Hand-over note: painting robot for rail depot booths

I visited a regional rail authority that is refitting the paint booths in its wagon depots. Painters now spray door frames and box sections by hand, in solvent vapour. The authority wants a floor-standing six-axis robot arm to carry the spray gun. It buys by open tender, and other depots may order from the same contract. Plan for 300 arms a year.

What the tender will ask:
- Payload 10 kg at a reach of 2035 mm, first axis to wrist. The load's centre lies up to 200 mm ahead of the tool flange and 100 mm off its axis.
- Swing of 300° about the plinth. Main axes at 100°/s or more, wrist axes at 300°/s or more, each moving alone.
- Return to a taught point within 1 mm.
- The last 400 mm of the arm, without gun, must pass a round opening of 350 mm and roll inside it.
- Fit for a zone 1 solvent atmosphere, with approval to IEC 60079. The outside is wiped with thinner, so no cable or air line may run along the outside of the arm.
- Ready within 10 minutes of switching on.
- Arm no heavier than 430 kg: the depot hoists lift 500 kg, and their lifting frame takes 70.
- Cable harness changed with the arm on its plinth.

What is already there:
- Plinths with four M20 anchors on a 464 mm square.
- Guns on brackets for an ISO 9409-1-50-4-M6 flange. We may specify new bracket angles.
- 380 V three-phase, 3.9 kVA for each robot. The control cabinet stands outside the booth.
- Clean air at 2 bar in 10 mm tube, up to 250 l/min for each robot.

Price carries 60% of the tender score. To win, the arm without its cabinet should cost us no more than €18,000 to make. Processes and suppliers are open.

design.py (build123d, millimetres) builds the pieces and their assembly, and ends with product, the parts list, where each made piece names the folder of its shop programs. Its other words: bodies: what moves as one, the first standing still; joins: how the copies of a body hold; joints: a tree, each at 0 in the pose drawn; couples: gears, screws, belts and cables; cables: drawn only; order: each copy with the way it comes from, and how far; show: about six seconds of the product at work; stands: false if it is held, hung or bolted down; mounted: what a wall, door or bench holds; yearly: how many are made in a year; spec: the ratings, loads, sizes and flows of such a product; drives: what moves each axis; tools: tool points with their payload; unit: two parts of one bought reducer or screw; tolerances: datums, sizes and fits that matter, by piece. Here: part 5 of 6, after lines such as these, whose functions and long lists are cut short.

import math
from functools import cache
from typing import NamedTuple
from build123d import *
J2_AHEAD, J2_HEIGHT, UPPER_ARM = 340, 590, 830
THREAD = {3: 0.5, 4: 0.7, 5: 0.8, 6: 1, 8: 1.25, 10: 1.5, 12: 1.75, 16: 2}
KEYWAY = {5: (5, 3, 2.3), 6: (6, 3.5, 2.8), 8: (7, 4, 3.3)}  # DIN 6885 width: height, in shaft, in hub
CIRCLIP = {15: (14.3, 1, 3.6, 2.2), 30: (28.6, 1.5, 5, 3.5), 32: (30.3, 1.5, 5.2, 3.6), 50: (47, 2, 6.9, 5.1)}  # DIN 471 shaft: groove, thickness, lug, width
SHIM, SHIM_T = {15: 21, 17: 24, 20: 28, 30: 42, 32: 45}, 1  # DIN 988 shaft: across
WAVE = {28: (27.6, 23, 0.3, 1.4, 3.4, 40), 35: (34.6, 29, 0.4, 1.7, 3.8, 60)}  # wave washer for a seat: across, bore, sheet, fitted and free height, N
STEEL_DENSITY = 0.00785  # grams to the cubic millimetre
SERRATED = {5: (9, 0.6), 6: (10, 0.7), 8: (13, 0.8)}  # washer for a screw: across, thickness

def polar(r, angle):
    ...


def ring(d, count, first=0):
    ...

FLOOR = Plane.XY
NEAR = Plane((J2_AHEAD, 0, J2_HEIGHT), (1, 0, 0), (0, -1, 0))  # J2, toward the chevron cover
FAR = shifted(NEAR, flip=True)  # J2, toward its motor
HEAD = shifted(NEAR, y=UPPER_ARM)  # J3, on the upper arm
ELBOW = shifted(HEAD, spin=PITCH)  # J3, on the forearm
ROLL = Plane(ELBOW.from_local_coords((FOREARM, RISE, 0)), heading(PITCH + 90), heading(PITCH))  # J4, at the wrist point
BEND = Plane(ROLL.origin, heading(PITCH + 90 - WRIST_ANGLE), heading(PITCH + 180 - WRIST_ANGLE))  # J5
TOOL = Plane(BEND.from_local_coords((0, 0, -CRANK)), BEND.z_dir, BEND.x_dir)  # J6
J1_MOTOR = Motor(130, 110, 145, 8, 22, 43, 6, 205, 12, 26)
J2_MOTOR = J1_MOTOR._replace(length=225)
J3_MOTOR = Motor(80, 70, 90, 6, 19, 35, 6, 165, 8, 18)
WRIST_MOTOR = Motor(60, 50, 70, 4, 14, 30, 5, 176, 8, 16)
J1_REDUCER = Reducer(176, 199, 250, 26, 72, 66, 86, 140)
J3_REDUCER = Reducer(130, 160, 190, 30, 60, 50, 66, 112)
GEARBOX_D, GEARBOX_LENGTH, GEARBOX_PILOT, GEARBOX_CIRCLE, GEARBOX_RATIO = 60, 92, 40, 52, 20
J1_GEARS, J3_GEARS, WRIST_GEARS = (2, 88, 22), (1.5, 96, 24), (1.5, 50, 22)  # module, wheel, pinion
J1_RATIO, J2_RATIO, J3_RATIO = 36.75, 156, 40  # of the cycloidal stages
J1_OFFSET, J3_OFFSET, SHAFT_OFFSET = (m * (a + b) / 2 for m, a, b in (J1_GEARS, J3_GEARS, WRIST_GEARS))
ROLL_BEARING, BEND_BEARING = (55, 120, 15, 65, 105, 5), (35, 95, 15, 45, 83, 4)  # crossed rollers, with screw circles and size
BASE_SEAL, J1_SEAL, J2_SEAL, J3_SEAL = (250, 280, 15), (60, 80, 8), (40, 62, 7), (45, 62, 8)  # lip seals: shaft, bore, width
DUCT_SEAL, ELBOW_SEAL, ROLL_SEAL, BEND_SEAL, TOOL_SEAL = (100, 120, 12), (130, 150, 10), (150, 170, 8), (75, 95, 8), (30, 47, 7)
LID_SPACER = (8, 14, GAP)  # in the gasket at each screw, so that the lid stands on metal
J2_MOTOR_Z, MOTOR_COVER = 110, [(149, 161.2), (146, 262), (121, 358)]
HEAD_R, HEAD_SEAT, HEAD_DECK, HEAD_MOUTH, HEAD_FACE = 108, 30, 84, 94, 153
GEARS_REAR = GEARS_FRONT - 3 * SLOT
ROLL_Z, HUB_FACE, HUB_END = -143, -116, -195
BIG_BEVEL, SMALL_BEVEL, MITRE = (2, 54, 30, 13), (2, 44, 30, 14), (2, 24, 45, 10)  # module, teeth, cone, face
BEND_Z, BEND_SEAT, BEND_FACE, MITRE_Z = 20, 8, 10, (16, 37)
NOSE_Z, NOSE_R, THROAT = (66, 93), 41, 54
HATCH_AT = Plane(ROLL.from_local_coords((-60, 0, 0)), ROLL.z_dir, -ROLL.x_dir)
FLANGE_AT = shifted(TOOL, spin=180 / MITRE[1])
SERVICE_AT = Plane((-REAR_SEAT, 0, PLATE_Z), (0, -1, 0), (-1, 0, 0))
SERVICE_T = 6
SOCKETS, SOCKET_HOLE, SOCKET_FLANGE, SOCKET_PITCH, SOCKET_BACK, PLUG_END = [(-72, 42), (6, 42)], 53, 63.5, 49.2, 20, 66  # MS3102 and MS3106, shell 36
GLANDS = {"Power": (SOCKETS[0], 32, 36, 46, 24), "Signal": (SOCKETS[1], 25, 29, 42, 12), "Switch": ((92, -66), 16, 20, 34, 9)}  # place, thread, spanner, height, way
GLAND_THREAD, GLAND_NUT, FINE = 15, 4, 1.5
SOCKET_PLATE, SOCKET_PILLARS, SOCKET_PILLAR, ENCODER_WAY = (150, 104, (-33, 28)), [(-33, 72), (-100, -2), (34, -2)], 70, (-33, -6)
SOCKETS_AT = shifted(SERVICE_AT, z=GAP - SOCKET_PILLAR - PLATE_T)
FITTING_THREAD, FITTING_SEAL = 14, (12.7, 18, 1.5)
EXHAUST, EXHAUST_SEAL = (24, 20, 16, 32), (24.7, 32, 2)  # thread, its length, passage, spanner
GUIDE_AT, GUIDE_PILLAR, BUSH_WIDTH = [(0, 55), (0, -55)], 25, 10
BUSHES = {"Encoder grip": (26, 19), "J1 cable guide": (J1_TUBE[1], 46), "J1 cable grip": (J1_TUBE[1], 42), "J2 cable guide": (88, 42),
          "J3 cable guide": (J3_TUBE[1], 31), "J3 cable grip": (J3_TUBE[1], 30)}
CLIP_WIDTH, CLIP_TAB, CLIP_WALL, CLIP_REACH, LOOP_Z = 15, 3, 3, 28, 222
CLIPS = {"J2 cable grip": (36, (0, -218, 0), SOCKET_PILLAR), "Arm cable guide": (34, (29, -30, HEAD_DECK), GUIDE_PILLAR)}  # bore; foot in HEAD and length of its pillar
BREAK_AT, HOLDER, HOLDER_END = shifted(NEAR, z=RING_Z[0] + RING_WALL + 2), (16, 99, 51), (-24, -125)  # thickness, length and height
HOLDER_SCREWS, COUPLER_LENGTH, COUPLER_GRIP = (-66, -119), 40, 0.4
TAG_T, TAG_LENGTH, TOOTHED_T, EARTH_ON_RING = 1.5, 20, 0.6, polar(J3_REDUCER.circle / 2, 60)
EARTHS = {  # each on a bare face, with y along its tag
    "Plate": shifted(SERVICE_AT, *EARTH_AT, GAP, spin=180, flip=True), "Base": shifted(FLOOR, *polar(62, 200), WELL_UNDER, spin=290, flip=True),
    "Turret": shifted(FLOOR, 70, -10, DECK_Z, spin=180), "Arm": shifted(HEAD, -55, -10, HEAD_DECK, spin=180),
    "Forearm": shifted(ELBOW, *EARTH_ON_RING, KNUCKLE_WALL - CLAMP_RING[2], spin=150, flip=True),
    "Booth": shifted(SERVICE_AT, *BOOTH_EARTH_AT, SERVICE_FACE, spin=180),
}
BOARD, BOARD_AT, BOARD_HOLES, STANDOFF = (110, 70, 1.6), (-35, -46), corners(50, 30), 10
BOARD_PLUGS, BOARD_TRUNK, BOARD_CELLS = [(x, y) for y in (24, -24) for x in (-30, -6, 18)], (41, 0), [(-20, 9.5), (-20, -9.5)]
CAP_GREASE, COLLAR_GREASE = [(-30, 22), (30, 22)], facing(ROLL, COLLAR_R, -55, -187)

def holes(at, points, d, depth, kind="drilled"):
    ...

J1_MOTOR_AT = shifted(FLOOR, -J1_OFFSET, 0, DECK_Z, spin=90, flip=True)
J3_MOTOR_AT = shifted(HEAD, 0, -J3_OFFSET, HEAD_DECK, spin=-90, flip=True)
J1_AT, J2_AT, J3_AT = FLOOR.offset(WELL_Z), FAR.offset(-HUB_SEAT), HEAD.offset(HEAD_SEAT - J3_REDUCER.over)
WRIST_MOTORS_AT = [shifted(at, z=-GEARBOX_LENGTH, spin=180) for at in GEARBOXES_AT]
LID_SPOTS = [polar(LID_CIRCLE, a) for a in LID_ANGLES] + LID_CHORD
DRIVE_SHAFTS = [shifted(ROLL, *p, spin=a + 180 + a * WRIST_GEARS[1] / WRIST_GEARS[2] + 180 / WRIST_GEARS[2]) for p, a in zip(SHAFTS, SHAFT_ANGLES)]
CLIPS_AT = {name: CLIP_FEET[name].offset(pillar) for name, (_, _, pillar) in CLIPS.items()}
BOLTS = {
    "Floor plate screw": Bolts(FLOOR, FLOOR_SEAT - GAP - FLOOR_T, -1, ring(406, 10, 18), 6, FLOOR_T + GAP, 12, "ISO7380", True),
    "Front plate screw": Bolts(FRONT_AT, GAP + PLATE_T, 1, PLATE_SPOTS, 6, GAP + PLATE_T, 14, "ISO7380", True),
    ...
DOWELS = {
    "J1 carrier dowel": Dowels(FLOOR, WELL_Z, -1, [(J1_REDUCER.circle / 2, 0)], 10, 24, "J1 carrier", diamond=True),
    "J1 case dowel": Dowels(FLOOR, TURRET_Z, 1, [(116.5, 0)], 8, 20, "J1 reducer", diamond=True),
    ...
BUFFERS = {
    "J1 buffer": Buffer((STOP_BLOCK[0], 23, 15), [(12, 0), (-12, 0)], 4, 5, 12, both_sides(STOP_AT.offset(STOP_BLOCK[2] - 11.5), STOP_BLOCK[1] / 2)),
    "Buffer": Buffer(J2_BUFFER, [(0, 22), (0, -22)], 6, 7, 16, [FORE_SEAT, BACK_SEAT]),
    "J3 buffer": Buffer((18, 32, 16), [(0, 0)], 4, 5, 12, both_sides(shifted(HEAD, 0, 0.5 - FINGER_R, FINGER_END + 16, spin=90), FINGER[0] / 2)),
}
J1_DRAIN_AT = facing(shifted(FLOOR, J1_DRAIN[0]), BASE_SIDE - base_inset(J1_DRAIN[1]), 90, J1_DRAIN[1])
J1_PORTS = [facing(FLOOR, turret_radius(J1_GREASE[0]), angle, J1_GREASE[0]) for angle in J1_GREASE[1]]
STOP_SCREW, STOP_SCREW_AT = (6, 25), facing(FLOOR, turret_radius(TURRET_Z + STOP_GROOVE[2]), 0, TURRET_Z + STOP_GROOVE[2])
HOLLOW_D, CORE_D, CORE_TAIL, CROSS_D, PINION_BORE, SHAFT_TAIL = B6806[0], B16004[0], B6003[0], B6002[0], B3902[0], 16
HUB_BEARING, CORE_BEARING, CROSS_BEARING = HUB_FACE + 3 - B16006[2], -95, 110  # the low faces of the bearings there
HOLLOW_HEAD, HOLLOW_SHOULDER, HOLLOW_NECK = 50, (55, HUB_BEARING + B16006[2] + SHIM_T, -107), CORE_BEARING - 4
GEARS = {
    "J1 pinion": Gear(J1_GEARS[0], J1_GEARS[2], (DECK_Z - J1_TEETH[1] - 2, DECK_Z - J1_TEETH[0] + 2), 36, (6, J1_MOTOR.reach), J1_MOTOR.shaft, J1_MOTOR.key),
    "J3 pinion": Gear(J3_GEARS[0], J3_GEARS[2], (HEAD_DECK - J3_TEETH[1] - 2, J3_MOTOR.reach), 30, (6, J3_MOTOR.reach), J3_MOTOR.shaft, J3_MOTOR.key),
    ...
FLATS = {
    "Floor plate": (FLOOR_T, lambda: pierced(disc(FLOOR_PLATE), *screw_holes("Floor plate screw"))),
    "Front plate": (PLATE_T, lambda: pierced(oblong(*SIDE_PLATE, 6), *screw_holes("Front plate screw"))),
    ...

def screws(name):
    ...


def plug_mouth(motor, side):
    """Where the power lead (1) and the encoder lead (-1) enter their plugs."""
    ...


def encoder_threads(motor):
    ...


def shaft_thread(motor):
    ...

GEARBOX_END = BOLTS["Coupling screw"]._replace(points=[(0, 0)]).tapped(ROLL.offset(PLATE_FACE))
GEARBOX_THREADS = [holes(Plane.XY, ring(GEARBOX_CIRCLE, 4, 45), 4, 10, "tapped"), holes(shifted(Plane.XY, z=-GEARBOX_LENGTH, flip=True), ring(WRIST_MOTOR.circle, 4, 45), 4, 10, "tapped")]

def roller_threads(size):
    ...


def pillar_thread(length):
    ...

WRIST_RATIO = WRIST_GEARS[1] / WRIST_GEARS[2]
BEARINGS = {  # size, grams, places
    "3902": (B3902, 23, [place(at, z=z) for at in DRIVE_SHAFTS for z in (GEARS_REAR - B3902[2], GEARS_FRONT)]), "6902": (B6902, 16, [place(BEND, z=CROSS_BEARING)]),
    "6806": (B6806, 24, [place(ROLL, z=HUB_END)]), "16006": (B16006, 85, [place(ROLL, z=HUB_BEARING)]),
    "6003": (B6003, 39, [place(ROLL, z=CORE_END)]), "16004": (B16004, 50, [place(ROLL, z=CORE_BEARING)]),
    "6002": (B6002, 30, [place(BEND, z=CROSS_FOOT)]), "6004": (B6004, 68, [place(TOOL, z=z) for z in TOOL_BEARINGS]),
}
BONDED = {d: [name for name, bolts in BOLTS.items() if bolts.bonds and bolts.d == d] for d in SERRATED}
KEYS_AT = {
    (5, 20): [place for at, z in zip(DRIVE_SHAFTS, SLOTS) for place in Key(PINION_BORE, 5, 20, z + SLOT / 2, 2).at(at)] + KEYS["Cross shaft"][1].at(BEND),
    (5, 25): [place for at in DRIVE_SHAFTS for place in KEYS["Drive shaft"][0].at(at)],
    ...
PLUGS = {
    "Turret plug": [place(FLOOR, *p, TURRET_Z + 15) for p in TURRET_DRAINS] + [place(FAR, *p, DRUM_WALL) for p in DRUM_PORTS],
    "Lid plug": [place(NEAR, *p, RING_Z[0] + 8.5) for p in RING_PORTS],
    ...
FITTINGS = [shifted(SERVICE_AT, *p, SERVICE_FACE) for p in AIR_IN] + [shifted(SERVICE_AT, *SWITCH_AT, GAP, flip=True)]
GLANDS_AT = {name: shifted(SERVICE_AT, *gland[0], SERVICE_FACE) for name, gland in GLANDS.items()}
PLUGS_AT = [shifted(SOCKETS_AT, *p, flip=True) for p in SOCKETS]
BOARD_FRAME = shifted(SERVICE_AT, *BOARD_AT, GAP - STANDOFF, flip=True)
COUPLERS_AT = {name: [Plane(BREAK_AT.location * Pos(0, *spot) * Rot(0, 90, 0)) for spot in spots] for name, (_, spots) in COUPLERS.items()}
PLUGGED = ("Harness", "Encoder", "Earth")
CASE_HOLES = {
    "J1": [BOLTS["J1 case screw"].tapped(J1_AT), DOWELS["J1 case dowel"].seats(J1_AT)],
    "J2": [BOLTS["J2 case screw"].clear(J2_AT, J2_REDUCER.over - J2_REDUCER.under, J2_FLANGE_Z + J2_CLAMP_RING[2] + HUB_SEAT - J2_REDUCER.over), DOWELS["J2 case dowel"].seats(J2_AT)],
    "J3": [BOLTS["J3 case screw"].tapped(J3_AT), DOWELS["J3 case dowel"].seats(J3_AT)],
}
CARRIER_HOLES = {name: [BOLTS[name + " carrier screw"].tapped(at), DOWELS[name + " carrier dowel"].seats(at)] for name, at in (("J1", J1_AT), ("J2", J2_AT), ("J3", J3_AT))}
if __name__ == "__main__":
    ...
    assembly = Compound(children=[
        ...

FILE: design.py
        *screws("J3 motor screw"),  # J3 motor screw
        *screws("Elbow cover screw"),  # Elbow cover screw
        *screws("J3 carrier screw"),  # J3 carrier screw
        *screws("J3 tube screw"),  # J3 tube screw
        *screws("Knuckle cover screw"),  # Knuckle cover screw
        *screws("Rear cover screw"),  # Rear cover screw
        *screws("Tube screw"),  # Tube screw
        *screws("Motor plate screw"),  # Motor plate screw
        *screws("Gearbox screw"),  # Gearbox screw
        *screws("Wrist motor screw"),  # Wrist motor screw
        *screws("Collar screw"),  # Collar screw
        *screws("Bearing plate screw"),  # Bearing plate screw
        *screws("J4 ring screw"),  # J4 ring screw
        *screws("J4 hub screw"),  # J4 hub screw
        *screws("Wrist body screw"),  # Wrist body screw
        *screws("Wrist cap screw"),  # Wrist cap screw
        *screws("J5 ring screw"),  # J5 ring screw
        *screws("J5 hub screw"),  # J5 hub screw
        *screws("Nose screw"),  # Nose screw
        *screws("Hatch screw"),  # Hatch screw
        *screws("J1 encoder screw"),  # J1 encoder screw
        *screws("J2 encoder screw"),  # J2 encoder screw
        *screws("J3 encoder screw"),  # J3 encoder screw
        *screws("Wrist encoder screw"),  # Wrist encoder screw
        *screws("Guide plate screw"),  # Guide plate screw
        *screws("J1 pinion screw"),  # J1 pinion screw
        *screws("J3 pinion screw"),  # J3 pinion screw
        *screws("Coupling screw"),  # Coupling screw
        *screws("Drive shaft screw"),  # Drive shaft screw
        *screws("Core shaft screw"),  # Core shaft screw
        *screws("Cross shaft screw"),  # Cross shaft screw
        *screws("Flange shaft screw"),  # Flange shaft screw
        *screws("Socket screw"),  # Socket screw
        *screws("Socket plate screw"),  # Socket plate screw
        *screws("Harness socket screw"),  # Harness socket screw
        *screws("Cable clip screw"),  # Cable clip screw
        *screws("Cable guide screw"),  # Cable guide screw
        *screws("Standoff screw"),  # Standoff screw
        *screws("Board screw"),  # Board screw
        *screws("Plate earth screw"),  # Plate earth screw
        *screws("Base earth screw"),  # Base earth screw
        *screws("Turret earth screw"),  # Turret earth screw
        *screws("Arm earth screw"),  # Arm earth screw
        *screws("Forearm earth screw"),  # Forearm earth screw
        *screws("Booth earth screw"),  # Booth earth screw
    ])

# ---- Pieces
ORANGE = "#ff4a22 paint"
GREY_IRON, DUCTILE, CAST_ALLOY, ALLOY, GEAR_STEEL, SHAFT_STEEL, MILD = (
    "cast iron", "ductile iron", "aluminium A356", "aluminium 6061-T6", "case-hardening steel 16MnCr5", "alloy steel 42CrMo4", "mild steel S235")
SEAL_STEEL = "steel C45"  # where a lip seal runs
RING_STEEL = "structural steel S355"
FLUORO, URETHANE = "rubber FKM", "TPU"  # stands grease and warmth, and is used only where a joint or gap keeps the thinner off it; 92 Shore A
MADE = [
    (GREY_IRON, ORANGE, ["Base"]),
    (DUCTILE, ORANGE, ["Turret", "Upper arm"]),
    (CAST_ALLOY, ORANGE, ["Turret lid", "Chevron cover", "Motor cover", "Elbow cover", "Elbow housing", "Rear cover", "Forearm tube", "Wrist body", "Hand"]),
    (ALLOY, ORANGE, ["Knuckle cover", "Collar", "Wrist cap", "Hatch", "Nose"]),
    (ALLOY, "aluminium", ["J2 motor flange", "Motor plate", "Bearing plate", "Purge lance"]),
    (SEAL_STEEL, ORANGE, ["Cable sleeve", "J4 hub"]),
    (SEAL_STEEL, "steel", ["J1 guard tube", "J3 guard tube", "Stop pin"]),
    (MILD, ORANGE, ["Floor plate", "Front plate", "Connector plate", "Mark plate"]),
    (SHAFT_STEEL, "steel", ["Drive shaft", "Hollow shaft", "Core shaft", "J5 hub", "Cross shaft", "Shaft spacer", "Flange spacer"]),
    (SHAFT_STEEL, "blackened steel", ["Tool flange", "Stop block", "J2 stop", "J3 stop"]),
    (MILD, "blackened steel", ["Pinion washer", "Mitre washer", "Guide plate"]),
    (MILD, "zinc steel", ["Socket plate", "Clamp ring"]),
    (RING_STEEL, "zinc steel", ["J2 clamp ring"]),
    (GEAR_STEEL, "steel", list(GEARS)),
    (FLUORO, "black rubber", [name for name in FLATS if "gasket" in name]),
    (URETHANE, "black plastic", [*BUFFERS, "Coupler holder"]),
    ("FR4", "green plastic", ["Battery board"]),
]


def xyz(vector):
    return [round(v, 4) for v in Vector(vector)]


def tapped(*sets):
    return [{"male": False, "d": h.d, "pitch": THREAD[h.d], "from": xyz(p), "to": xyz(p - h.out * h.depth)} for h in sets for p in h.spots]


def stud(d, length, pitch=None):
    return [{"male": True, "d": d, "pitch": pitch or THREAD[d], "from": [0, 0, 0], "to": [0, 0, -length]}]


def fine_nut(d, length):
    return [{"male": False, "d": d, "pitch": FINE, "from": [0, 0, 0], "to": [0, 0, length]}]


def bought(name, grams, finish="steel", material="steel", threads=None):
    return {"bought": name, "material": material, "finish": finish, "grams": grams, **({"threads": threads} if threads else {})}


def servo(name, motor, watts, torque, grams):
    sold = f"AC servo motor, frame {motor.frame}, 400 V {watts} W, {torque} N m, with 24 V brake, shaft seal and thermal protector"
    return {f"{name} motor": bought(sold, 0.74 * grams, "black paint", "aluminium", tapped(encoder_threads(motor))),
            f"{name} rotor": bought(sold, 0.2 * grams, threads=tapped(shaft_thread(motor))),
            f"{name} encoder": bought(f"absolute multi-turn encoder for frame {motor.frame}, 17 bit, 5 V 125 mA, intrinsically safe back-up input, hollow shaft 9", 0.06 * grams, "red plastic", "aluminium")}


def cycloidal(name, sold, driven, grams):
    case = CASE_HOLES[name][0]
    return {f"{name} reducer": bought(sold, grams[0], "blackened steel", threads=tapped(case) if case.kind == "tapped" else None),
            f"{name} carrier": bought(sold, grams[1], threads=tapped(CARRIER_HOLES[name][0])), f"{name} {driven}": bought(sold, grams[2])}


def crossed_rollers(name, size, outer, inner):
    sold = "bolted crossed roller bearing {} x {} x {}".format(*size)
    return {f"{name} outer ring": bought(sold, outer, material="bearing steel"), f"{name} inner ring": bought(sold, inner, material="bearing steel", threads=tapped(roller_threads(size)))}


def bevel(size, bore, grams):
    return bought(f"straight bevel gear, module {size[0]}, {size[1]} teeth, for shafts at {2 * size[2]} degrees, hardened and lapped, bore {bore}, keyed", grams, material=GEAR_STEEL)


def gland(name):
    _, thread, spanner, height, way = GLANDS[name]
    sold = f"Ex e cable gland M{thread} x {FINE} with locknut, for " + ("two intrinsically safe leads of 4" if name == "Switch" else f"a cable of {way}")
    return {f"{name} gland": bought(sold, round(spanner ** 2 * height / 300), "nickel", "brass", stud(thread, GLAND_THREAD, FINE)),
            f"{name} gland nut": bought(sold, round(spanner ** 2 / 90), "nickel", "brass", fine_nut(thread, GLAND_NUT))}


def connector(name, contacts, grams):
    sold = f"circular connector MS3102 with its plug MS3106, shell 36, {contacts}, keyed"
    return {f"{name} socket": bought(sold, grams, "aluminium", "aluminium"), f"{name} plug": bought(sold, grams + 40, "aluminium", "aluminium")}


def coupler(name, kind, grams):
    sold = f"in-line push-pull connector, socket and keyed plug, {kind}"
    return {f"{name} {half}": bought(sold, grams, "grey plastic", "PA6") for half in ("socket", "plug")}


PLANETARY = f"planetary gearbox, frame {GEARBOX_D}, {GEARBOX_RATIO}:1, 44 N m, 70 at the peak, backlash 3 arcmin, shaft {SHAFT_TAIL}"
JAW_COUPLING = f"backlash-free jaw coupling, size 24, 98 Shore A, 60 N m, 120 at the peak, keyed bores {SHAFT_TAIL}"
SEALS = {"Base": BASE_SEAL, "J1": J1_SEAL, "J2": J2_SEAL, "Duct": DUCT_SEAL, "J3": J3_SEAL, "Elbow": ELBOW_SEAL}
WRIST_SEALS = {"J4": ROLL_SEAL, "J5": BEND_SEAL, "J6": TOOL_SEAL}  # these lie open to the overspray, and are wiped with thinner
PAINTED_OVER = ("Front plate screw", "Chevron cover screw", "Hatch screw", "Wrist body screw", "Wrist cap screw", "Lid screw")
RINGS = {"outer ring": 0.5, "balls": 0.2, "inner ring": 0.3}
PIECES = {
    **{name: {"folder": name.lower().replace(" ", "_"), "material": material, "finish": finish} for material, finish, names in MADE for name in names},
    **servo("J1", J1_MOTOR, 1300, 8.3, 9500), **servo("J2", J2_MOTOR, 1800, 11.5, 11000), **servo("J3", J3_MOTOR, 1000, 3.2, 4000), **servo("Wrist", WRIST_MOTOR, 600, 1.91, 2200),
    **cycloidal("J1", f"hollow cycloidal reducer, size 120, {J1_RATIO}:1, 1176 N m, tilting moment 3920 N m, with centre gear", "centre gear", (7000, 10500, 3500)),
    **cycloidal("J2", f"cycloidal reducer, size 160, {J2_RATIO}:1, 1570 N m, with input shaft and output seal", "input shaft", (4500, 16000, 400)),
    **cycloidal("J3", f"hollow cycloidal reducer, flange {J3_REDUCER.flange}, bore {J3_REDUCER.hollow}, {J3_RATIO}:1, 490 N m, with centre gear", "centre gear", (3000, 5800, 1900)),
    "Gearbox": bought(PLANETARY, 750, "blackened steel", threads=tapped(*GEARBOX_THREADS)), "Gearbox input": bought(PLANETARY, 100), "Gearbox output": bought(PLANETARY, 350, threads=tapped(GEARBOX_END)),
    "Coupling": bought(JAW_COUPLING, 125, "aluminium", "aluminium"), "Coupling hub": bought(JAW_COUPLING, 125, "aluminium", "aluminium"), "Coupling spider": bought(JAW_COUPLING, 16, "red plastic", URETHANE),
    **crossed_rollers("J4", ROLL_BEARING, 631, 369), **crossed_rollers("J5", BEND_BEARING, 371, 249),
    **{f"{name} {part}": bought("ball bearing {}, {} x {} x {}".format(name + " 2RS" * (len(name) == 4), *size), share * grams, material="bearing steel")
       for name, (size, grams, _) in BEARINGS.items() for part, share in RINGS.items()},
    **{f"Shim {d}": bought(f"shim ring {d} x {across} x {SHIM_T}, steel, DIN 988, chosen in steps of 0.05", round((across ** 2 - d * d) / 160, 1)) for d, across in SHIM.items()},
    **{f"Wave washer {d}": {**bought(f"wave spring washer {across} x {bore} x {sheet}, {free} high when free, {force} N", round(d * sheet / 20, 1), material="spring steel"), "flexible": True}
       for d, (across, bore, sheet, _, free, force) in WAVE.items()},
    **{name: bought(f"hardened dowel pin {pin.d} m6 x {pin.length}, steel, ISO 873{'5, with a pulling thread' if name == 'Lid dowel' else 4}", round(pin.d ** 2 * pin.length / 162, 1))
       for name, pin in DOWELS.items() if not pin.diamond},
    **{name: bought(f"hardened diamond locating pin {pin.d} x {pin.length}, steel, straight, shank p6 and head g6", round(pin.d ** 2 * pin.length / 200, 1))
       for name, pin in DOWELS.items() if pin.diamond},
    **{f"Bonding washer M{d}": bought(f"serrated safety washer for M{d}, {across} x {thick}", round(STEEL_DENSITY * math.pi / 4 * (across ** 2 - (d + 0.3) ** 2) * thick, 2), "zinc steel") for d, (across, thick) in SERRATED.items()},
    "Lid spacer": bought("shim ring {} x {} x {}, steel, DIN 988".format(*LID_SPACER), 1),
    **{f"{name} seal": bought("rotary shaft seal {} x {} x {}, type A, FKM".format(*size), round((size[1] ** 2 - size[0] ** 2) * size[2] / 600), "black rubber", FLUORO) for name, size in SEALS.items()},
    **{f"{name} seal": bought("rotary shaft seal {} x {} x {}, PTFE lip and PTFE dust lip in a stainless case".format(*size), round((size[1] ** 2 - size[0] ** 2) * size[2] / 500), "steel", "PTFE")
       for name, size in WRIST_SEALS.items()},

    **{f"Circlip {d}": bought(f"shaft circlip DIN 471 {d} x {t}, groove {floor} x {t + 0.1:.1f}", round(d * t * back / 45, 1), "blackened steel", "spring steel") for d, (floor, t, _, back) in CIRCLIP.items()},
    **{f"Key {w}x{n}": bought(f"parallel key DIN6885 A {w} x {KEYWAY[w][0]} x {n}, steel C45", round(w * KEYWAY[w][0] * n / 135, 1), material="steel C45") for w, n in KEYS_AT},
    # The bevel gears are no stock parts: a gear maker cuts them to drawing, since the shop cuts no bevel teeth
    "Hollow bevel gear": bevel(BIG_BEVEL, HOLLOW_HEAD, 640), "Cross bevel gear": bevel(BIG_BEVEL, CROSS_D, 740),
    "Core bevel gear": bevel(SMALL_BEVEL, CORE_D, 480), "J5 bevel gear": bevel(SMALL_BEVEL, 32, 520), "Mitre gear": bevel(MITRE, CROSS_D, 115),
    "Lifting eye": bought("eye bolt DIN580 M16, 700 kg, steel C15E, painted", 273, ORANGE, threads=stud(16, 27)),
    **gland("Power"), **gland("Signal"), **gland("Switch"),
    **connector("Power", "7 pins of 23 A and 40 of 13 A, 700 V DC", 210), **connector("Signal", "35 pins of 13 A", 190),
    **coupler("Harness", "M15, 4 pins of 14 A at 630 V and 5 of 3.6 A", 22), **coupler("Encoder", "M12, 8 pins of 2 A, screened", 14), **coupler("Earth", "one pole of 32 A", 4),
    "Air union": bought("straight push-in union for 6 mm tube", 4, "grey plastic", "PA6"),
    "Air inlet": bought("push-in bulkhead fitting M12 with a throttle for 100 l/min at 2 bar, 10 mm tube outside and 6 mm inside", 30, "nickel", "brass", stud(12, FITTING_THREAD)),
    "Lance fitting": bought("compression fitting M12 for 10 mm tube, with a push-in end for 6 mm", 35, "nickel", "brass", stud(12, FITTING_THREAD)),
    "Flow switch": bought(f"in-line air flow switch M{EXHAUST[0]} x {FINE}, closes at 150 l/min, 24 V, intrinsically safe", 190, "nickel", "brass", stud(*EXHAUST[:2], FINE)),
    "Exhaust valve": bought(f"purge relief valve M{EXHAUST[0]} x {FINE} with spark arrestor, opens at 10 mbar, 200 l/min at 25 mbar", 130, "nickel", "brass", fine_nut(EXHAUST[0], EXHAUST[1] - 6)),
    "Exhaust seal": bought("bonded sealing washer for M24, {} x {} x {}".format(*EXHAUST_SEAL), 4, "zinc steel"),
    "Pressure switch": bought("differential pressure switch M12, 0.5 mbar, 24 V, intrinsically safe", 90, "black plastic", "brass", stud(12, FITTING_THREAD)),
    "Fitting nut": {"bought": "ISO4035 M12", "finish": "nickel"},
    "Fitting seal": bought("bonded sealing washer for M12, {} x {} x {}".format(*FITTING_SEAL), 1.3, "zinc steel"),
    "Earth lug": bought("crimped earth tag, 6 mm2, for an M5 screw", 3, "tin", "copper"),
    "Toothed washer": bought("toothed lock washer DIN 6797 A 5.3", 0.2, "zinc steel"),
    "Pillar": bought(f"steel hexagon pillar M5 x {GUIDE_PILLAR}, male and female", 10, "zinc steel", threads=stud(5, 8) + tapped(pillar_thread(GUIDE_PILLAR))),
    **{name: bought(f"steel hexagon pillar M5 x {SOCKET_PILLAR}, male and female", 29, "zinc steel", threads=stud(5, SERVICE_T) + tapped(pillar_thread(SOCKET_PILLAR))) for name in ("Socket pillar", "Arm pillar")},
    **{name: bought(f"rubber-lined cable clip for a bundle of {bundle}, for an M5 screw", 20, "zinc steel") for name, (bundle, *_) in CLIPS.items()},
    **{name: bought(f"split cable bush for a bore of {d}, {way} inside", round((d * d - way ** 2) / 100), "black rubber", "rubber NBR") for name, (d, way) in BUSHES.items()},
    "Standoff": bought("brass board pillar M3 x 10, tapped through", 1.8, "brass", "brass", tapped(holes(Plane.XY.offset(STANDOFF), [(0, 0)], 3, STANDOFF))),
    **{name: {"bought": "ISO4026 M8x8", "finish": "blackened steel"} for name in PLUGS},
    **{name: {"bought": "ISO4026 M12x12", "finish": "blackened steel"} for name in ("J1 grease plug", "J1 drain plug", "J2 drain plug")},
    "Stop pin screw": {"bought": "ISO4026 M{}x{}".format(*STOP_SCREW), "finish": "blackened steel"},
    **{f"{name} screw": {"bought": f"ISO7380 M{buffer.screw}x{buffer.length}", "finish": "blackened steel"} for name, buffer in BUFFERS.items()},
    **{name: {"bought": f"{b.kind} M{b.d}x{b.length}", "finish": ORANGE if name in PAINTED_OVER else "blackened steel"} for name, b in BOLTS.items()},
}
COUNT = {**{name: len(b.points) for name, b in {**BOLTS, **DOWELS}.items()}, **{name: len(at) for name, at in PLUGS.items()}, **{f"{name} screw": 2 * len(b.spots) for name, b in BUFFERS.items()},
         **dict.fromkeys([*BUFFERS, "Air inlet", "J1 grease plug"], 2), **dict.fromkeys(["Gearbox", "Wrist motor", "Wrist encoder", "Coupling", "Coupling spider", "Coupling hub", "Socket pillar", "Lifting eye"], 3),
         "Standoff": 4, "Lid spacer": len(LID_SPOTS), **{f"{name} {half}": len(COUPLERS_AT[name]) for name in PLUGGED for half in ("socket", "plug")}}


def copies(*names):
    """Every copy of each piece; a name that ends in a number after a dash is one copy."""
    return [copy for name in names for copy in ([name] if "-" in name else [f"{name}-{k + 1}" for k in range(COUNT.get(name, 1))])]


def numbered(name, *numbers):
    return [f"{name}-{k}" for k in numbers]


def bonding(screw):
    d = BOLTS[screw].d
    return f"Bonding washer M{d}-{BONDED[d].index(screw) + 1}"


def races(name, k, parts=RINGS):
    return [f"{name} {part}-{k}" for part in parts]


def housed(name, *numbers):
    return [copy for k in numbers for copy in races(name, k, ("outer ring", "balls"))]


def carried(name, k):
    return races(name, k, ("inner ring", "balls"))


# ---- Bodies and joints
def drive_train(k):
    single = ("Drive shaft", "Coupling", "Coupling spider", "Coupling hub", "Coupling screw", "Drive shaft screw", "Gearbox output", "Wrist pinion", "Circlip 15", "Key 5x25")
    return [f"{name}-{k}" for name in single] + numbered("Mitre washer", 3 + k, 6 + k) + [f"{name}-{n}" for name in ("Shaft spacer", "Key 5x20", "3902 inner ring") for n in (2 * k - 1, 2 * k)]


def earth_set(name):
    k = list(EARTHS).index(name) + 1
    return [f"Earth lug-{k}", f"Toothed washer-{k}", f"{name} earth screw"]


HARNESS_SOCKETS, HARNESS_PLUGS = copies(*[f"{name} socket" for name in PLUGGED], "Air union"), copies(*[f"{name} plug" for name in PLUGGED])
BODIES = {
    "base": copies("Base"),
    "turret": copies("Turret", "Turret plug", "J1 reducer", "J1 seal", "J1 motor", "Mark plate", "Buffer", "Lid gasket", "Turret lid", "Lid plug", "Lifting eye", "Duct seal", "Chevron gasket",
                     "Chevron cover", "J2 reducer", "J2 motor flange", "J2 seal", "J2 motor", "Motor cover gasket", "Motor cover", "Stop pin", "Stop pin screw", "J2 clamp ring", "J1 case screw", "J1 motor screw",
                     "Lid screw", "Mark plate screw", "Chevron cover screw", "J2 case screw", "J2 motor screw", "Motor cover screw",
                     "J1 encoder", "J2 encoder", "J1 encoder screw", "J2 encoder screw", "Pillar-1", "Pillar-2", "Guide plate", "Guide plate screw", "J1 cable grip",
                     "J1 grease plug", "J2 grease plug", *earth_set("Turret"), "J2 stop", "J2 stop screw", "J2 stop dowel", "Buffer screw", "J1 case dowel", "J2 case dowel", "Lid dowel", "Lid spacer",
                     "Coupler holder", *HARNESS_SOCKETS, *HARNESS_PLUGS, "Harness socket screw", *map(bonding, ("Lid screw", "Chevron cover screw", "Motor cover screw"))),
    "upper arm": copies("Upper arm", "Arm plug", "J2 carrier", "Cable sleeve", "J3 reducer", "J3 seal", "J3 motor", "Elbow gasket", "Elbow cover", "J2 carrier screw", "Sleeve screw",
                        "J3 case screw", "J3 motor screw", "Elbow cover screw", "J3 encoder", "J3 encoder screw", "J2 cable guide", "J3 grease plug", *earth_set("Arm"), "Elbow seal",
                        "Pillar-3", "Arm pillar", *CLIPS, "Cable clip screw", "Cable guide screw", "J2 drain plug", "J3 stop", "J3 stop screw", "J3 buffer", "J3 buffer screw", "J2 carrier dowel", "J3 case dowel", bonding("Elbow cover screw")),
    "forearm": copies("Elbow housing", "J3 carrier", "J3 guard tube", "Knuckle gasket", "Knuckle cover", "Rear gasket", "Rear cover", "Motor plate", "Gearbox", "Wrist motor", "Forearm tube",
                      "Collar", "Bearing plate", "J4 outer ring", "J4 seal", "J3 carrier screw", "J3 tube screw", "Knuckle cover screw", "Rear cover screw", "Tube screw", "Motor plate screw",
                      "Gearbox screw", "Wrist motor screw", "Collar screw", "Bearing plate screw", "J4 ring screw", *housed("3902", 1), "6003 outer ring",
                      "Wrist encoder", "Wrist encoder screw", "J3 cable guide", "J3 cable grip", *earth_set("Forearm"), *numbered("3902 outer ring", 2, 3, 4, 5, 6), *numbered("Wave washer 28", 1, 2, 3), "Wave washer 35",
                      "Knuckle plug", "J3 drain plug", "Clamp ring", "Lance fitting", "Purge lance", "Wrist grease plug-1", "J3 carrier dowel", "Tube dowel", "Motor plate dowel", "Collar dowel", "Bearing plate dowel",
                      *map(bonding, ("Knuckle cover screw", "Rear cover screw"))),
    "wrist": copies("Wrist body", "J4 hub", "J4 inner ring", "J4 wheel", "Key 8x20", "Circlip 50", "Wrist cap", "J5 outer ring", "J5 seal", "J4 hub screw", "Wrist body screw",
                    "Wrist cap screw", "J5 ring screw", *housed("6806", 1), *housed("16006", 1), "6902 outer ring", "Wave washer 28-4", "Wrist body dowel", "Wrist cap dowel", *numbered("Wrist grease plug", 2, 3)),
    "hand": copies("Hand", "J5 hub", "J5 inner ring", "J5 bevel gear", *numbered("Key 6x20", 1, 2), "Circlip 32", "Hatch", "Nose", "J6 seal", "J5 hub screw", "Nose screw", "Hatch screw",
                   *housed("6002", 1), *housed("6004", 1, 2), "Hand dowel", *numbered("Shim 32", 1, 2)),
    "flange": copies("Tool flange", "Flange spacer", "Mitre gear-2", "Mitre washer-2", *numbered("Key 5x18", 3, 4), "Shim 20", "Flange shaft screw", *numbered("6004 inner ring", 1, 2)),
    "J1 input": copies("J1 centre gear"),
    "J1 rotor": copies("J1 rotor", "J1 pinion", "Pinion washer-1", "J1 pinion screw"),
    "J2 rotor": copies("J2 rotor", "J2 input shaft"),
    "J3 input": copies("J3 centre gear"),
    "J3 rotor": copies("J3 rotor", "J3 pinion", "Pinion washer-2", "J3 pinion screw"),
    "core shaft": copies("Core shaft", "J5 wheel", "Core bevel gear", *numbered("Key 5x28", 1, 2), *numbered("Key 6x20", 3, 4), "Shim 17", "Mitre washer-3", "Core shaft screw",
                         *carried("6003", 1), *carried("16004", 1)),
    "hollow shaft": copies("Hollow shaft", "J6 wheel", "Hollow bevel gear", "Key 5x16", *numbered("Key 5x10", 1, 2), *numbered("Shim 30", 1, 2), "Circlip 30", "6806 inner ring", "16006 inner ring", "16004 outer ring"),
    "cross shaft": copies("Cross shaft", "Cross bevel gear", "Mitre gear-1", "Mitre washer-1", *numbered("Key 5x18", 1, 2), *numbered("Key 5x20", 7, 8), *numbered("Shim 15", 1, 2, 3), "Circlip 15-4",
                          "Cross shaft screw", "6002 inner ring", *carried("6902", 1)),
    "J4 shaft": [*drive_train(1), "3902 balls-2"], "J6 shaft": drive_train(2), "J5 shaft": [*drive_train(3), "3902 balls-6"],
    "J6 rear cage": ["3902 balls-3"], "J6 front cage": ["3902 balls-4"], "J5 cage": ["3902 balls-5"],
    **{f"{name} rotor": [f"Wrist rotor-{k}", f"Gearbox input-{k}"] for name, k in (("J4", 1), ("J6", 2), ("J5", 3))},
}


def hinge(name, on, moves, frame, limits=None):
    return {"name": name, "type": "hinge", "on": on, "moves": moves, "at": xyz(frame.origin), "axis": [round(v, 8) for v in frame.z_dir], **({"range": limits} if limits else {})}


AXES = [
    hinge("J1", "base", "turret", J1_AT, [-165, 165]), hinge("J2", "turret", "upper arm", FAR, [-65, 115]), hinge("J3", "upper arm", "forearm", HEAD, [-100, 70]),
    hinge("J4", "forearm", "wrist", ROLL.offset(ROLL_Z), [-360, 360]), hinge("J5", "wrist", "hand", BEND.offset(BEND_Z), [-135, 135]), hinge("J6", "hand", "flange", TOOL.offset(NOSE_Z[0]), [-360, 360]),
]
SPUR_AT = [at.offset(GEARS_REAR) for at in DRIVE_SHAFTS]
GEARING = [  # the body that follows, what it turns on, its axis, the joint that it follows, the ratio, and the two that mesh
    ("J1 input", "turret", J1_AT.offset(J1_REDUCER.over), "J1", -J1_RATIO, "J1 centre gear-1", "J1 reducer-1"),
    ("J1 rotor", "turret", J1_MOTOR_AT, "J1 input", J1_GEARS[1] / J1_GEARS[2], "J1 pinion-1", "J1 centre gear-1"),
    ("J2 rotor", "turret", FAR.offset(J2_MOTOR_Z), "J2", J2_RATIO, "J2 input shaft-1", "J2 carrier-1"),
    ("J3 input", "upper arm", HEAD.offset(HEAD_SEAT), "J3", J3_RATIO, "J3 centre gear-1", "J3 carrier-1"),
    ("J3 rotor", "upper arm", J3_MOTOR_AT, "J3 input", J3_GEARS[1] / J3_GEARS[2], "J3 pinion-1", "J3 centre gear-1"),
    ("core shaft", "wrist", ROLL.offset(CORE_BEARING), "J5", 1, "Core bevel gear-1", "J5 bevel gear-1"),
    ("cross shaft", "hand", BEND, "J6", -1, "Mitre gear-1", "Mitre gear-2"),
    ("hollow shaft", "core shaft", ROLL.offset(CORE_BEARING), "cross shaft", 1, "Hollow bevel gear-1", "Cross bevel gear-1"),
    ("J4 shaft", "forearm", SPUR_AT[0], "J4", -WRIST_RATIO, "Wrist pinion-1", "J4 wheel-1"),
    ("J6 rear cage", "forearm", SPUR_AT[1], "J4", -WRIST_RATIO, "Wrist pinion-2", "J6 wheel-1"),
    ("J6 front cage", "J6 rear cage", SPUR_AT[1], "core shaft", -WRIST_RATIO, "Wrist pinion-2", "J6 wheel-1"),
    ("J6 shaft", "J6 front cage", SPUR_AT[1], "hollow shaft", -WRIST_RATIO, "Wrist pinion-2", "J6 wheel-1"),
    ("J5 cage", "forearm", SPUR_AT[2], "J4", -WRIST_RATIO, "Wrist pinion-3", "J5 wheel-1"),
    ("J5 shaft", "J5 cage", SPUR_AT[2], "core shaft", -WRIST_RATIO, "Wrist pinion-3", "J5 wheel-1"),
    *[(f"{name} rotor", "forearm", WRIST_MOTORS_AT[k - 1], f"{name} shaft", GEARBOX_RATIO, f"Gearbox input-{k}", f"Gearbox output-{k}") for name, k in (("J4", 1), ("J6", 2), ("J5", 3))],
]
# Ball bearings and lip seals stand on shoulders. The seals are sold 0.3 over their bores, and drawn as fitted
PRESSED = [
    ("Base seal-1", "Base-1"), ("J1 seal-1", "Turret-1"), ("J2 seal-1", "J2 motor flange-1"), ("Duct seal-1", "Turret lid-1"), ("J3 seal-1", "Upper arm-1"),
    ("Elbow seal-1", "J3 reducer-1"), ("J4 seal-1", "Collar-1"), ("J5 seal-1", "Wrist body-1"), ("J6 seal-1", "Nose-1"),
    ("Encoder grip-1", "Socket plate-1"), ("J1 cable guide-1", "J1 guard tube-1"), ("J1 cable grip-1", "Guide plate-1"), ("J2 cable guide-1", "Cable sleeve-1"), ("J3 cable grip-1", "J3 guard tube-1"),
    ("J3 cable guide-1", "J3 guard tube-1"), *[(copy, "Coupler holder-1") for copy in HARNESS_SOCKETS],
    *[(f"3902 outer ring-{k}", "Bearing plate-1") for k in (1, 3, 5)], ("6002 outer ring-1", "Hand-1"),
    *[(copy, f"Drive shaft-{k}") for k in (1, 2, 3) for copy in (f"Wrist pinion-{k}", *numbered("3902 inner ring", 2 * k - 1, 2 * k))], ("6902 inner ring-1", "Cross shaft-1"), ("Cross bevel gear-1", "Cross shaft-1"),
    ("16004 inner ring-1", "Core shaft-1"), ("Core bevel gear-1", "Core shaft-1"), ("J5 wheel-1", "Core shaft-1"), ("Hollow bevel gear-1", "Hollow shaft-1"),
    *[pair for name in ("6806", "16006") for pair in ((f"{name} outer ring-1", "J4 hub-1"), (f"{name} inner ring-1", "Hollow shaft-1"))],
    *[pair for k in (1, 2) for pair in ((f"6004 outer ring-{k}", "Nose-1"), (f"6004 inner ring-{k}", "Tool flange-1"))],
    *[(copy, f"{pins.piece}-1") for name, pins in DOWELS.items() for copy in copies(name)],
]
SNAPPED = [*[(f"Circlip 15-{k}", f"Drive shaft-{k}") for k in (1, 2, 3)], ("Circlip 15-4", "Cross shaft-1"), ("Circlip 30-1", "Hollow shaft-1"), ("Circlip 32-1", "J5 hub-1"), ("Circlip 50-1", "J4 hub-1")]


# ---- Order of assembly
# The reducers are filled with grease from their drains, and the wrist's gears are packed before it is closed. Machined joints
# without a gasket (reducers, motors, sleeve, tube, collar and all of the wrist) get a film of liquid flange sealant
def put(way, travel, *names):
    return {"put": [copy for name in names for copy in ([name] if name.startswith("@") else copies(name))], "from": [round(v, 8) for v in way], "travel": travel}


def first(*names):
    return {"put": copies(*names)}


def steer(name, *moves):
    return {"put": [name], "path": [xyz(move) for move in moves]}


def screw_in(name, travel=None):
    bolts = BOLTS[name]
    return put(bolts.frame.z_dir * bolts.way, travel or bolts.length + 10, name)


def group(name, way, travel, *stages):
    """What is built aside, and then put in as one."""
    return [{"group": name, "steps": list(stages)}, put(way, travel, "@" + name)]


def pin_in(name, travel=None):
    pins = DOWELS[name]
    return put(pins.frame.z_dir * pins.way, travel or pins.length, name)


def pinned_reducer(axis, way, travel, gear):
    """Its diamond pins are pressed in on the bench, where their lands can be set square to the radius."""
    return group(f"{axis} reducer", way, travel, first(f"{axis} reducer", f"{axis} carrier", f"{axis} {gear}"), pin_in(f"{axis} carrier dowel"), pin_in(f"{axis} case dowel"))


def covered(way, travel, gasket, cover, screw):
    return [put(way, travel, gasket), put(way, travel, cover), put(way, 10, bonding(screw)), screw_in(screw)]


def buffered(name, *seats):
    buffer, count = BUFFERS[name], len(BUFFERS[name].spots)
    return [step for k in seats for step in (put(buffer.seats[k].z_dir, 30, f"{name}-{k + 1}"), put(buffer.seats[k].z_dir, 40, *numbered(f"{name} screw", *range(k * count + 1, (k + 1) * count + 1))))]


def keyed(frame, name, first_copy, *then):
    """A pair of keys, each from its side; then is the way on, for those that go in through the housing."""
    return [steer(f"{name}-{first_copy + k}", frame.x_dir * (side * (4 if then else 10)), *then) for k, side in enumerate((1, -1))]


def earthed(name):
    tag, washer, screw = earth_set(name)
    return [put(EARTHS[name].z_dir, 15, tag), put(EARTHS[name].z_dir, 15, washer), screw_in(screw)]


UP, LEFT, AHEAD, ALONG_J5, ALONG_J6, OUT = FLOOR.z_dir, FAR.z_dir, ROLL.z_dir, BEND.z_dir, TOOL.z_dir, SERVICE_AT.z_dir


def geared_motor(name, way, washer):
    return group(f"{name} drive", way, 300, first(f"{name} motor", f"{name} rotor"), put(-way, 50, f"{name} pinion"), put(-way, 10, washer), screw_in(f"{name} pinion screw"),
                 put(way, 30, f"{name} encoder"), screw_in(f"{name} encoder screw", 60))


def shaft_set(k):
    at, stacked = DRIVE_SHAFTS[k - 1], []
    spacers = [f"Shaft spacer-{2 * k}", f"Shaft spacer-{2 * k - 1}"]
    for slot in (3, 2, 1):
        stacked += [*keyed(at, "Key 5x20", 2 * k - 1), put(AHEAD, 90, f"Wrist pinion-{k}")] if slot == k else [put(AHEAD, 90, spacers.pop(0))]
    return group(f"drive shaft {k}", AHEAD, 460, first(f"Drive shaft-{k}"), put(at.x_dir, 10, f"Key 5x25-{k}"), put(AHEAD, 90, *races("3902", 2 * k - 1)), *stacked,
                 put(AHEAD, 20, *races("3902", 2 * k)), put(AHEAD, 10, f"Circlip 15-{k}"))


def wrist_drive(k):
    return [put(-AHEAD, 60, f"Gearbox-{k}", f"Gearbox input-{k}", f"Gearbox output-{k}"), put(-AHEAD, 50, f"Wrist motor-{k}", f"Wrist rotor-{k}")]


def fitted(at, k, name):
    return [put(at.z_dir, 10, f"Fitting seal-{k}"), put(at.z_dir, 20, name), put(-at.z_dir, 20, f"Fitting nut-{k}")]


WRIST_ORDER = [
    first("Collar"), put(COLLAR_GREASE.z_dir, 15, "Wrist grease plug-1"), pin_in("Bearing plate dowel"), put(AHEAD, 40, "J4 outer ring", "J4 inner ring"), screw_in("J4 ring screw"), put(AHEAD, 20, "J4 seal"),
    *group("J4 hub", AHEAD, 100, first("J4 hub"), put(-AHEAD, 15, *races("6806", 1)), put(AHEAD, 15, *races("16006", 1)), pin_in("Wrist body dowel")), screw_in("J4 hub screw"),
    steer("Key 8x20-1", ROLL.x_dir * 4.5, AHEAD * -100), put(-AHEAD, 100, "J4 wheel"), put(-AHEAD, 70, "Circlip 50"),
    *group("hollow shaft", AHEAD, 120, first("Hollow shaft"), *keyed(ROLL, "Key 5x10", 1), put(AHEAD, 30, "Hollow bevel gear"), put(-AHEAD, 110, "Shim 30-1"), put(AHEAD, 15, "Shim 30-2")),
    steer("Key 5x16-1", ROLL.x_dir * 4, AHEAD * -70), put(-AHEAD, 70, "J6 wheel"), put(-AHEAD, 40, "Circlip 30"),
    *group("core shaft", AHEAD, 180, first("Core shaft"), put(AHEAD, 40, *races("16004", 1)), *keyed(ROLL, "Key 6x20", 3), put(AHEAD, 40, "Core bevel gear")),
    *keyed(ROLL, "Key 5x28", 1, AHEAD * -50), put(-AHEAD, 50, "J5 wheel"), put(-AHEAD, 20, "Shim 17"), put(-AHEAD, 90, *numbered("Wave washer 28", 1, 2, 3)),
    *group("shafts", -AHEAD, 110, first("Bearing plate"), *shaft_set(1), *shaft_set(2), *shaft_set(3)), screw_in("Bearing plate screw"),
    put(-AHEAD, 20, "Wave washer 35"), put(-AHEAD, 20, *races("6003", 1)), put(-AHEAD, 10, "Mitre washer-3"), screw_in("Core shaft screw"),
]
HAND_ORDER = [
    first("Wrist body"), pin_in("Wrist cap dowel"), put(-ALONG_J5, 40, "J5 outer ring", "J5 inner ring"), screw_in("J5 ring screw"), put(-ALONG_J5, 20, "J5 seal"),
    *group("J5 hub", -ALONG_J5, 90, first("J5 hub"), pin_in("Hand dowel")), put(ALONG_J5, 80, "Shim 32-1"), *keyed(BEND, "Key 6x20", 1, ALONG_J5 * 80),
    put(ALONG_J5, 80, "J5 bevel gear"), put(ALONG_J5, 50, "Shim 32-2"), put(ALONG_J5, 50, "Circlip 32"),
    *group("hand", -ALONG_J5, 20, first("Hand"), put(ALONG_J5, 25, *races("6002", 1))), screw_in("J5 hub screw", 100),
    *group("cross shaft", ALONG_J5, 160, first("Cross shaft"), put(ALONG_J5, 45, "Shim 15-2"), *keyed(BEND, "Key 5x20", 7), put(ALONG_J5, 45, "Cross bevel gear"), put(ALONG_J5, 20, "Shim 15-3"),
           put(ALONG_J5, 20, *races("6902", 1)), put(ALONG_J5, 10, "Circlip 15-4")),
    put(-ALONG_J5, 100, "Shim 15-1"), *keyed(BEND, "Key 5x18", 1, ALONG_J5 * -90), put(-ALONG_J5, 90, "Mitre gear-1"), put(-ALONG_J5, 70, "Mitre washer-1"), screw_in("Cross shaft screw", 80),
    put(ALONG_J5, 10, "Wave washer 28-4"), put(ALONG_J5, 20, "Wrist cap"), screw_in("Wrist cap screw"), put(ALONG_J5, 15, *numbered("Wrist grease plug", 2, 3)),
    *group("nose", ALONG_J6, 80, first("Nose"), put(ALONG_J6, 30, *races("6004", 2)), put(ALONG_J6, 15, "J6 seal"), put(ALONG_J6, 90, "Tool flange"),
           put(-ALONG_J6, 60, "Flange spacer"), put(-ALONG_J6, 40, *races("6004", 1)), put(-ALONG_J6, 30, "Shim 20"), *keyed(FLANGE_AT, "Key 5x18", 3),
           put(-ALONG_J6, 30, "Mitre gear-2"), put(-ALONG_J6, 10, "Mitre washer-2"), screw_in("Flange shaft screw")),
    screw_in("Nose screw", 50), put(HATCH_AT.z_dir, 20, "Hatch"), screw_in("Hatch screw"),
]
SERVICE_ORDER = [
    first("Connector plate"), *[step for name in GLANDS for step in (put(OUT, 20, f"{name} gland"), put(-OUT, 20, f"{name} gland nut"))],
    *[step for k, name in enumerate(copies("Air inlet", "Pressure switch")) for step in fitted(FITTINGS[k], k + 1, name)],
    put(-OUT, 30, "Flow switch"), put(OUT, 20, "Exhaust seal"), put(OUT, 20, "Exhaust valve"),
    *earthed("Plate"), *earthed("Booth"), put(-OUT, 20, "Standoff"), screw_in("Standoff screw"), put(-OUT, 10, "Battery board"), screw_in("Board screw"),
    put(-OUT, 20, "Socket pillar"), put(-OUT, 10, "Socket plate"), screw_in("Socket plate screw"), put(-OUT, 20, "Encoder grip"),
    put(-OUT, 30, "Power socket", "Signal socket"), screw_in("Socket screw"), put(-OUT, 20, "Power plug", "Signal plug"),
]
# The lid is set down on its spacers, centred on the sleeve with a gauge in place of the duct seal, and then reamed with the turret and dowelled.
# The wrist's drives go in last, on their dowels; the shafts are turned from the wrist until the jaws of the couplings enter.
ORDER = [
    first("Base"), put(J1_DRAIN_AT.z_dir, 20, "J1 drain plug"), put(UP, 50, "Base seal"),
    *pinned_reducer("J1", UP, 80, "centre gear"), screw_in("J1 carrier screw"),
    put(-UP, 185, "J1 guard tube"), screw_in("J1 tube screw"), put(-UP, 20, "J1 cable guide"), *earthed("Base"),
    *group("turret", UP, 100, first("Turret"), put(-UP, 45, "Stop pin"), put(STOP_SCREW_AT.z_dir, 35, "Stop pin screw"), put(UP, 20, *copies("Turret plug")[:4]), put(LEFT, 20, *copies("Turret plug")[4:]),
           *buffered("Buffer", 0), put(-LEFT, 20, "Mark plate"), screw_in("Mark plate screw"), put(UP, 40, *numbered("Lifting eye", 2, 3)), pin_in("J2 stop dowel")),
    *group("J1 stop", OUT, 170, first("Stop block"), *buffered("J1 buffer", 0, 1)), screw_in("Stop block screw"),
    put(UP, 160, "J1 seal"), screw_in("J1 case screw"), *geared_motor("J1", UP, "Pinion washer-1"), screw_in("J1 motor screw"),
    *[put(at.z_dir, 20, f"J1 grease plug-{k + 1}") for k, at in enumerate(J1_PORTS)], *earthed("Turret"),
    put(UP, 20, "Pillar-1", "Pillar-2"), put(UP, 20, "Guide plate"), screw_in("Guide plate screw"), put(UP, 20, "J1 cable grip"),
    *group("J2 stop", UP, 20, first("J2 stop"), *buffered("Buffer", 1)), screw_in("J2 stop screw"),
    *pinned_reducer("J2", LEFT, 180, "input shaft"), *group("J2 flange", LEFT, 100, first("J2 motor flange"), put(LEFT, 20, "J2 seal", "J2 grease plug")),
    put(LEFT, 80, "J2 clamp ring"), screw_in("J2 case screw"),
    put(LEFT, 110, "J2 motor", "J2 rotor"), screw_in("J2 motor screw"), put(LEFT, 40, "J2 encoder"), screw_in("J2 encoder screw", 60),
    *covered(LEFT, 190, "Motor cover gasket", "Motor cover", "Motor cover screw"),
    *group("upper arm", -LEFT, 250, first("Upper arm"), put(LEFT, 15, *copies("Arm plug")[:4]), put(-LEFT, 15, *copies("Arm plug")[4:]), put(-UP, 20, "J2 drain plug")),
    screw_in("J2 carrier screw", 170),
    put(-LEFT, 30, "Cable sleeve"), screw_in("Sleeve screw"), put(-LEFT, 40, "J2 cable guide"), steer("Lid gasket-1", UP * 70, LEFT * -450), put(UP, 10, "Lid spacer"),
    {"group": "lid", "steps": [first("Turret lid"), put(-LEFT, 70, "Lid plug"), put(UP, 40, "Lifting eye-1")]},
    steer("@lid", UP * 3, LEFT * -18, UP * 67, LEFT * -450), put(UP, 10, bonding("Lid screw")), screw_in("Lid screw"), pin_in("Lid dowel", 40), put(-LEFT, 70, "Duct seal"),
    *group("couplers", -LEFT, 60, first("Coupler holder"), put(-BREAK_AT.x_dir, 40, *HARNESS_SOCKETS), put(BREAK_AT.x_dir, 20, *HARNESS_PLUGS)),
    screw_in("Harness socket screw"), *covered(-LEFT, 20, "Chevron gasket", "Chevron cover", "Chevron cover screw"),
    *pinned_reducer("J3", LEFT, 100, "centre gear"), screw_in("J3 case screw"), put(LEFT, 30, "Elbow seal"), put(-LEFT, 20, "J3 grease plug"), *earthed("Arm"),
    put(-LEFT, 20, "Pillar-3"), put(-LEFT, 170, "Arm pillar"), put(-LEFT, 110, *CLIPS), screw_in("Cable clip screw"), screw_in("Cable guide screw"),
    *geared_motor("J3", -LEFT, "Pinion washer-2"), screw_in("J3 motor screw"),
    *group("J3 stop", LEFT, 30, first("J3 stop"), *buffered("J3 buffer", 0, 1)), screw_in("J3 stop screw"),
    *group("elbow housing", LEFT, 200, first("Elbow housing"), put(-LEFT, 15, "Knuckle plug"), put(LEFT, 15, "J3 drain plug"), pin_in("Tube dowel"), pin_in("Motor plate dowel")), put(LEFT, 60, "Clamp ring"), screw_in("J3 carrier screw"),
    put(LEFT, 200, "J3 guard tube"), screw_in("J3 tube screw"), put(-LEFT, 90, "J3 seal"), put(-LEFT, 30, "J3 cable guide"), put(LEFT, 60, "J3 cable grip"), *earthed("Forearm"),
    put(AHEAD, 20, "Forearm tube"), screw_in("Tube screw", 320), pin_in("Collar dowel"), *group("wrist gears", AHEAD, 500, *WRIST_ORDER), screw_in("Collar screw"),
    put(-AHEAD, 260, "Coupling hub"), put(-AHEAD, 240, *numbered("Mitre washer", 7, 8, 9)), screw_in("Drive shaft screw", 250), *group("wrist", AHEAD, 80, *HAND_ORDER), screw_in("Wrist body screw"),
    *group("wrist drives", -AHEAD, 620, first("Motor plate"), *wrist_drive(1), *wrist_drive(2), *wrist_drive(3), screw_in("Gearbox screw"), screw_in("Wrist motor screw"),
           put(-AHEAD, 30, "Wrist encoder"), screw_in("Wrist encoder screw", 50), put(AHEAD, 20, "Lance fitting"), put(AHEAD, 40, "Coupling"), put(AHEAD, 20, *numbered("Mitre washer", 4, 5, 6)),
           screw_in("Coupling screw", 30), put(AHEAD, 20, "Coupling spider"), put(AHEAD, 20, "Purge lance")),
    screw_in("Motor plate screw"), *covered(-AHEAD, 110, "Rear gasket", "Rear cover", "Rear cover screw"), *covered(LEFT, 20, "Knuckle gasket", "Knuckle cover", "Knuckle cover screw"),
    *covered(-LEFT, 110, "Elbow gasket", "Elbow cover", "Elbow cover screw"), put(OUT, 20, "Plate gasket-2"), *group("connector plate", OUT, 160, *SERVICE_ORDER),
    screw_in("Connector plate screw"), *covered(-OUT, 20, "Plate gasket-1", "Front plate", "Front plate screw"), *covered(-UP, 20, "Floor gasket", "Floor plate", "Floor plate screw"),
]


# ---- Harness
def station(body, frame, point, way):
    return body, frame.from_local_coords(point), (frame.from_local_coords(way) - frame.origin).normalized()


def stations(body, frame, *rows):
    return [station(body, frame, row[:3], row[3:]) for row in rows]


TO_TURRET = [
    *stations("base", FLOOR, (-75, -25, 120, 0.6, -0.8, -0.25), (10, -140, 75, 1, -0.35, -0.1), (150, -95, 65, 0.55, 0.85, 0), (165, 60, 65, -0.35, 1, 0), (70, 150, 70, -1, 0.1, 0.05),
              (0, 80, 88, 0, -1, 0.1), (0, 0, 158, 0, 0, 1), (0, 0, 200, 0, 0, 1)), *stations("turret", FLOOR, (0, 0, 390, 0, 0, 1)),
]
TO_BREAK = [
    *TO_TURRET, *stations("turret", FLOOR, (30, -40, 500, 0.45, -0.6, 0.65), (76, -118, 536, 0.35, -0.93, 0), (150, -184, 536, 1, 0, 0), (215, -185, 536, 1, 0, -0.15)),
]
TO_ARM = [
    *stations("turret", NEAR, (102, 12, 194, 0, 1, 0.05), (48, 80, 202, -1, 0.1, 0.05), (0, 38, 207, 0, -1, 0), (0, 0, 168, 0, 0, -1)),
    *stations("upper arm", NEAR, (0, 0, 135, 0, 0, -1), (0, 50, 85, 0, 1, 0), (0, 430, 85, 0, 1, 0)),
    *stations("upper arm", CLIPS_AT["J2 cable grip"], *[(CLIP_REACH, y, CLIP_TAB, 0, 1, 0) for y in (-CLIP_WIDTH, CLIP_WIDTH / 2)]),
]
TO_FOREARM = [
    *TO_ARM, *stations("upper arm", HEAD, (57, -135, 112, 0, 1, 0), (57, -5, 112, 0, 1, 0), (57, 42, 160, 0, 0, 1), (57, 42, LOOP_Z, 0, 0, 1), (28.5, 21, LOOP_Z + 36, -57, -42, 0),
                       (0, 0, LOOP_Z, 0, 0, -1), (0, 0, 105, 0, 0, -1)),
    *stations("forearm", ELBOW, (0, 0, -41, 0, 0, -1), (0, 35, -76, 0, 1, 0), (6, 105, -56, 0, 1, 0)),
]


def cable(d, finish, route):
    return {"d": d, "finish": finish, "through": [[body, xyz(point), xyz(way)] for body, point, way in route]}


def in_bundle(trunk, u, v):
    """The way of one lead, which keeps its place (u, v) in the bundle through every bend."""
    before, route = trunk[0][2], []
    across = before.cross(UP).cross(before).normalized()
    for body, point, way in trunk:
        across, before = across - (before + way) * (across.dot(way) / (1 + before.dot(way))), way
        route.append((body, point + across * u + way.cross(across) * v, way))
    return route


def from_inlet(k):
    return stations("base", FITTINGS[k], (0, 0, FITTING_SEAL[2] - FITTING_THREAD, 0, 0, -1))


def through_gland(name, x=0):
    return stations("base", GLANDS_AT[name], (x, 0, -GLAND_THREAD, 0, 0, 1), (x, 0, GLANDS[name][3], 0, 0, 1))


def coupler_ends(name, k=0):
    """Where a lead enters its socket, and where it leaves the plug."""
    return stations("turret", COUPLERS_AT[name][k], *[(0, 0, z, 0, 0, 1) for z in (-COUPLER_LENGTH, COUPLER_LENGTH * (name in PLUGGED))])


def lead(d, finish, start, trunk, spot, end, parted, join=0):
    """One lead from the base, which joins the bundle at the station given; one that goes on into the arm is parted at its coupler."""
    if trunk is TO_TURRET:
        return [cable(d, finish, [*start, *in_bundle(trunk, *spot)[join:], *end])]
    socket, plug = coupler_ends(*parted)
    return [cable(d, finish, [*start, *in_bundle(TO_BREAK, *spot)[join:], socket]), cable(d, finish, [plug, *in_bundle(trunk, *spot), *end])]


def motor_leads(k, body, motor, at, d, trunk, spots, branch):
    """Power and brake from their plug, and the encoder from the battery board; branch leads from the trunk to the motor."""
    x, y = polar(6.3, 60 * k)
    starts = (stations("base", PLUGS_AT[0], (*polar(11, 60 * k), PLUG_END, 0, 0, 1)),
              stations("base", BOARD_FRAME, (*BOARD_PLUGS[k], BOARD[2], 0, 0, 1)) + stations("base", SOCKETS_AT, *[(ENCODER_WAY[0] + x, ENCODER_WAY[1] + y, z, 0, 0, -1) for z in (9, -5)]))
    return [run for side, size, finish, start, spot, kind in zip((1, -1), (d, 6), (POWER_LEAD, SIGNAL_LEAD), starts, spots, PLUGGED)
            for run in lead(size, finish, start, trunk, spot, [*branch(side), station(body, at, plug_mouth(motor, side), (0, 0, -1))], (kind, k - 2))]


def to_j1(side):
    return stations("turret", FLOOR, (-4 + 8 * side, 74, 446, -0.1, 1, -0.1), (-54 + 6 * side, 132 + 6 * side, 430, -1, 0, -0.1), (-J1_OFFSET + 15 * side, 88, 470, 0, -0.4, 1))


def to_j2(side):
    return stations("turret", FLOOR, (70, 55 + 8 * side, 440, 0.8, 0.6, -0.3), (190, 105 + 8 * side, 400, 1, 0, 0.2), (290 - 12 * side, 112, 462, 0.8, 0.3, 0.5), (J2_AHEAD + 15 * side, 175, 490, 0, 1, 0.1))


def to_j3(side):
    return stations("upper arm", HEAD, (-11 * side, -J3_OFFSET - 50, 165, 0, 0, 1))


def to_j4(side):
    return stations("forearm", ELBOW, (10 + 5 * side, 160, -24, 0, 0.6, 0.8), (0, 205, -8 * side, -0.3, 1, 0), (-45, 245, -10 * side, -1, 0, 0))


def to_j6(side):
    return stations("forearm", ELBOW, (8 + 5 * side, 156, -10, -0.1, 0.1, 1), (-48, 163, 46.8 - 10 * side, -1, 0, 0))

def to_j5(side):
    return stations("forearm", ELBOW, (-45, 163, -46.8 - 10 * side, -1, 0, 0))


def to_tag(body, name):
    return stations(body, EARTHS[name], (0, TAG_LENGTH, 3.2, 0, -1, -0.4))


def from_tag(body, name):
    return stations(body, EARTHS[name], (0, TAG_LENGTH, 3.2, 0, 1, 0.4))


def earth_wire(*runs):
    return cable(4, EARTH_LEAD, [point for run in runs for point in run])


INNER, OUTER = ring(16, 6), ring(33, 8)
POWER_LEAD, SIGNAL_LEAD, BLUE, EARTH_LEAD = "#f08c00 plastic", "#1f8a3c plastic", "#2060d0 plastic", "#9ac020 plastic"
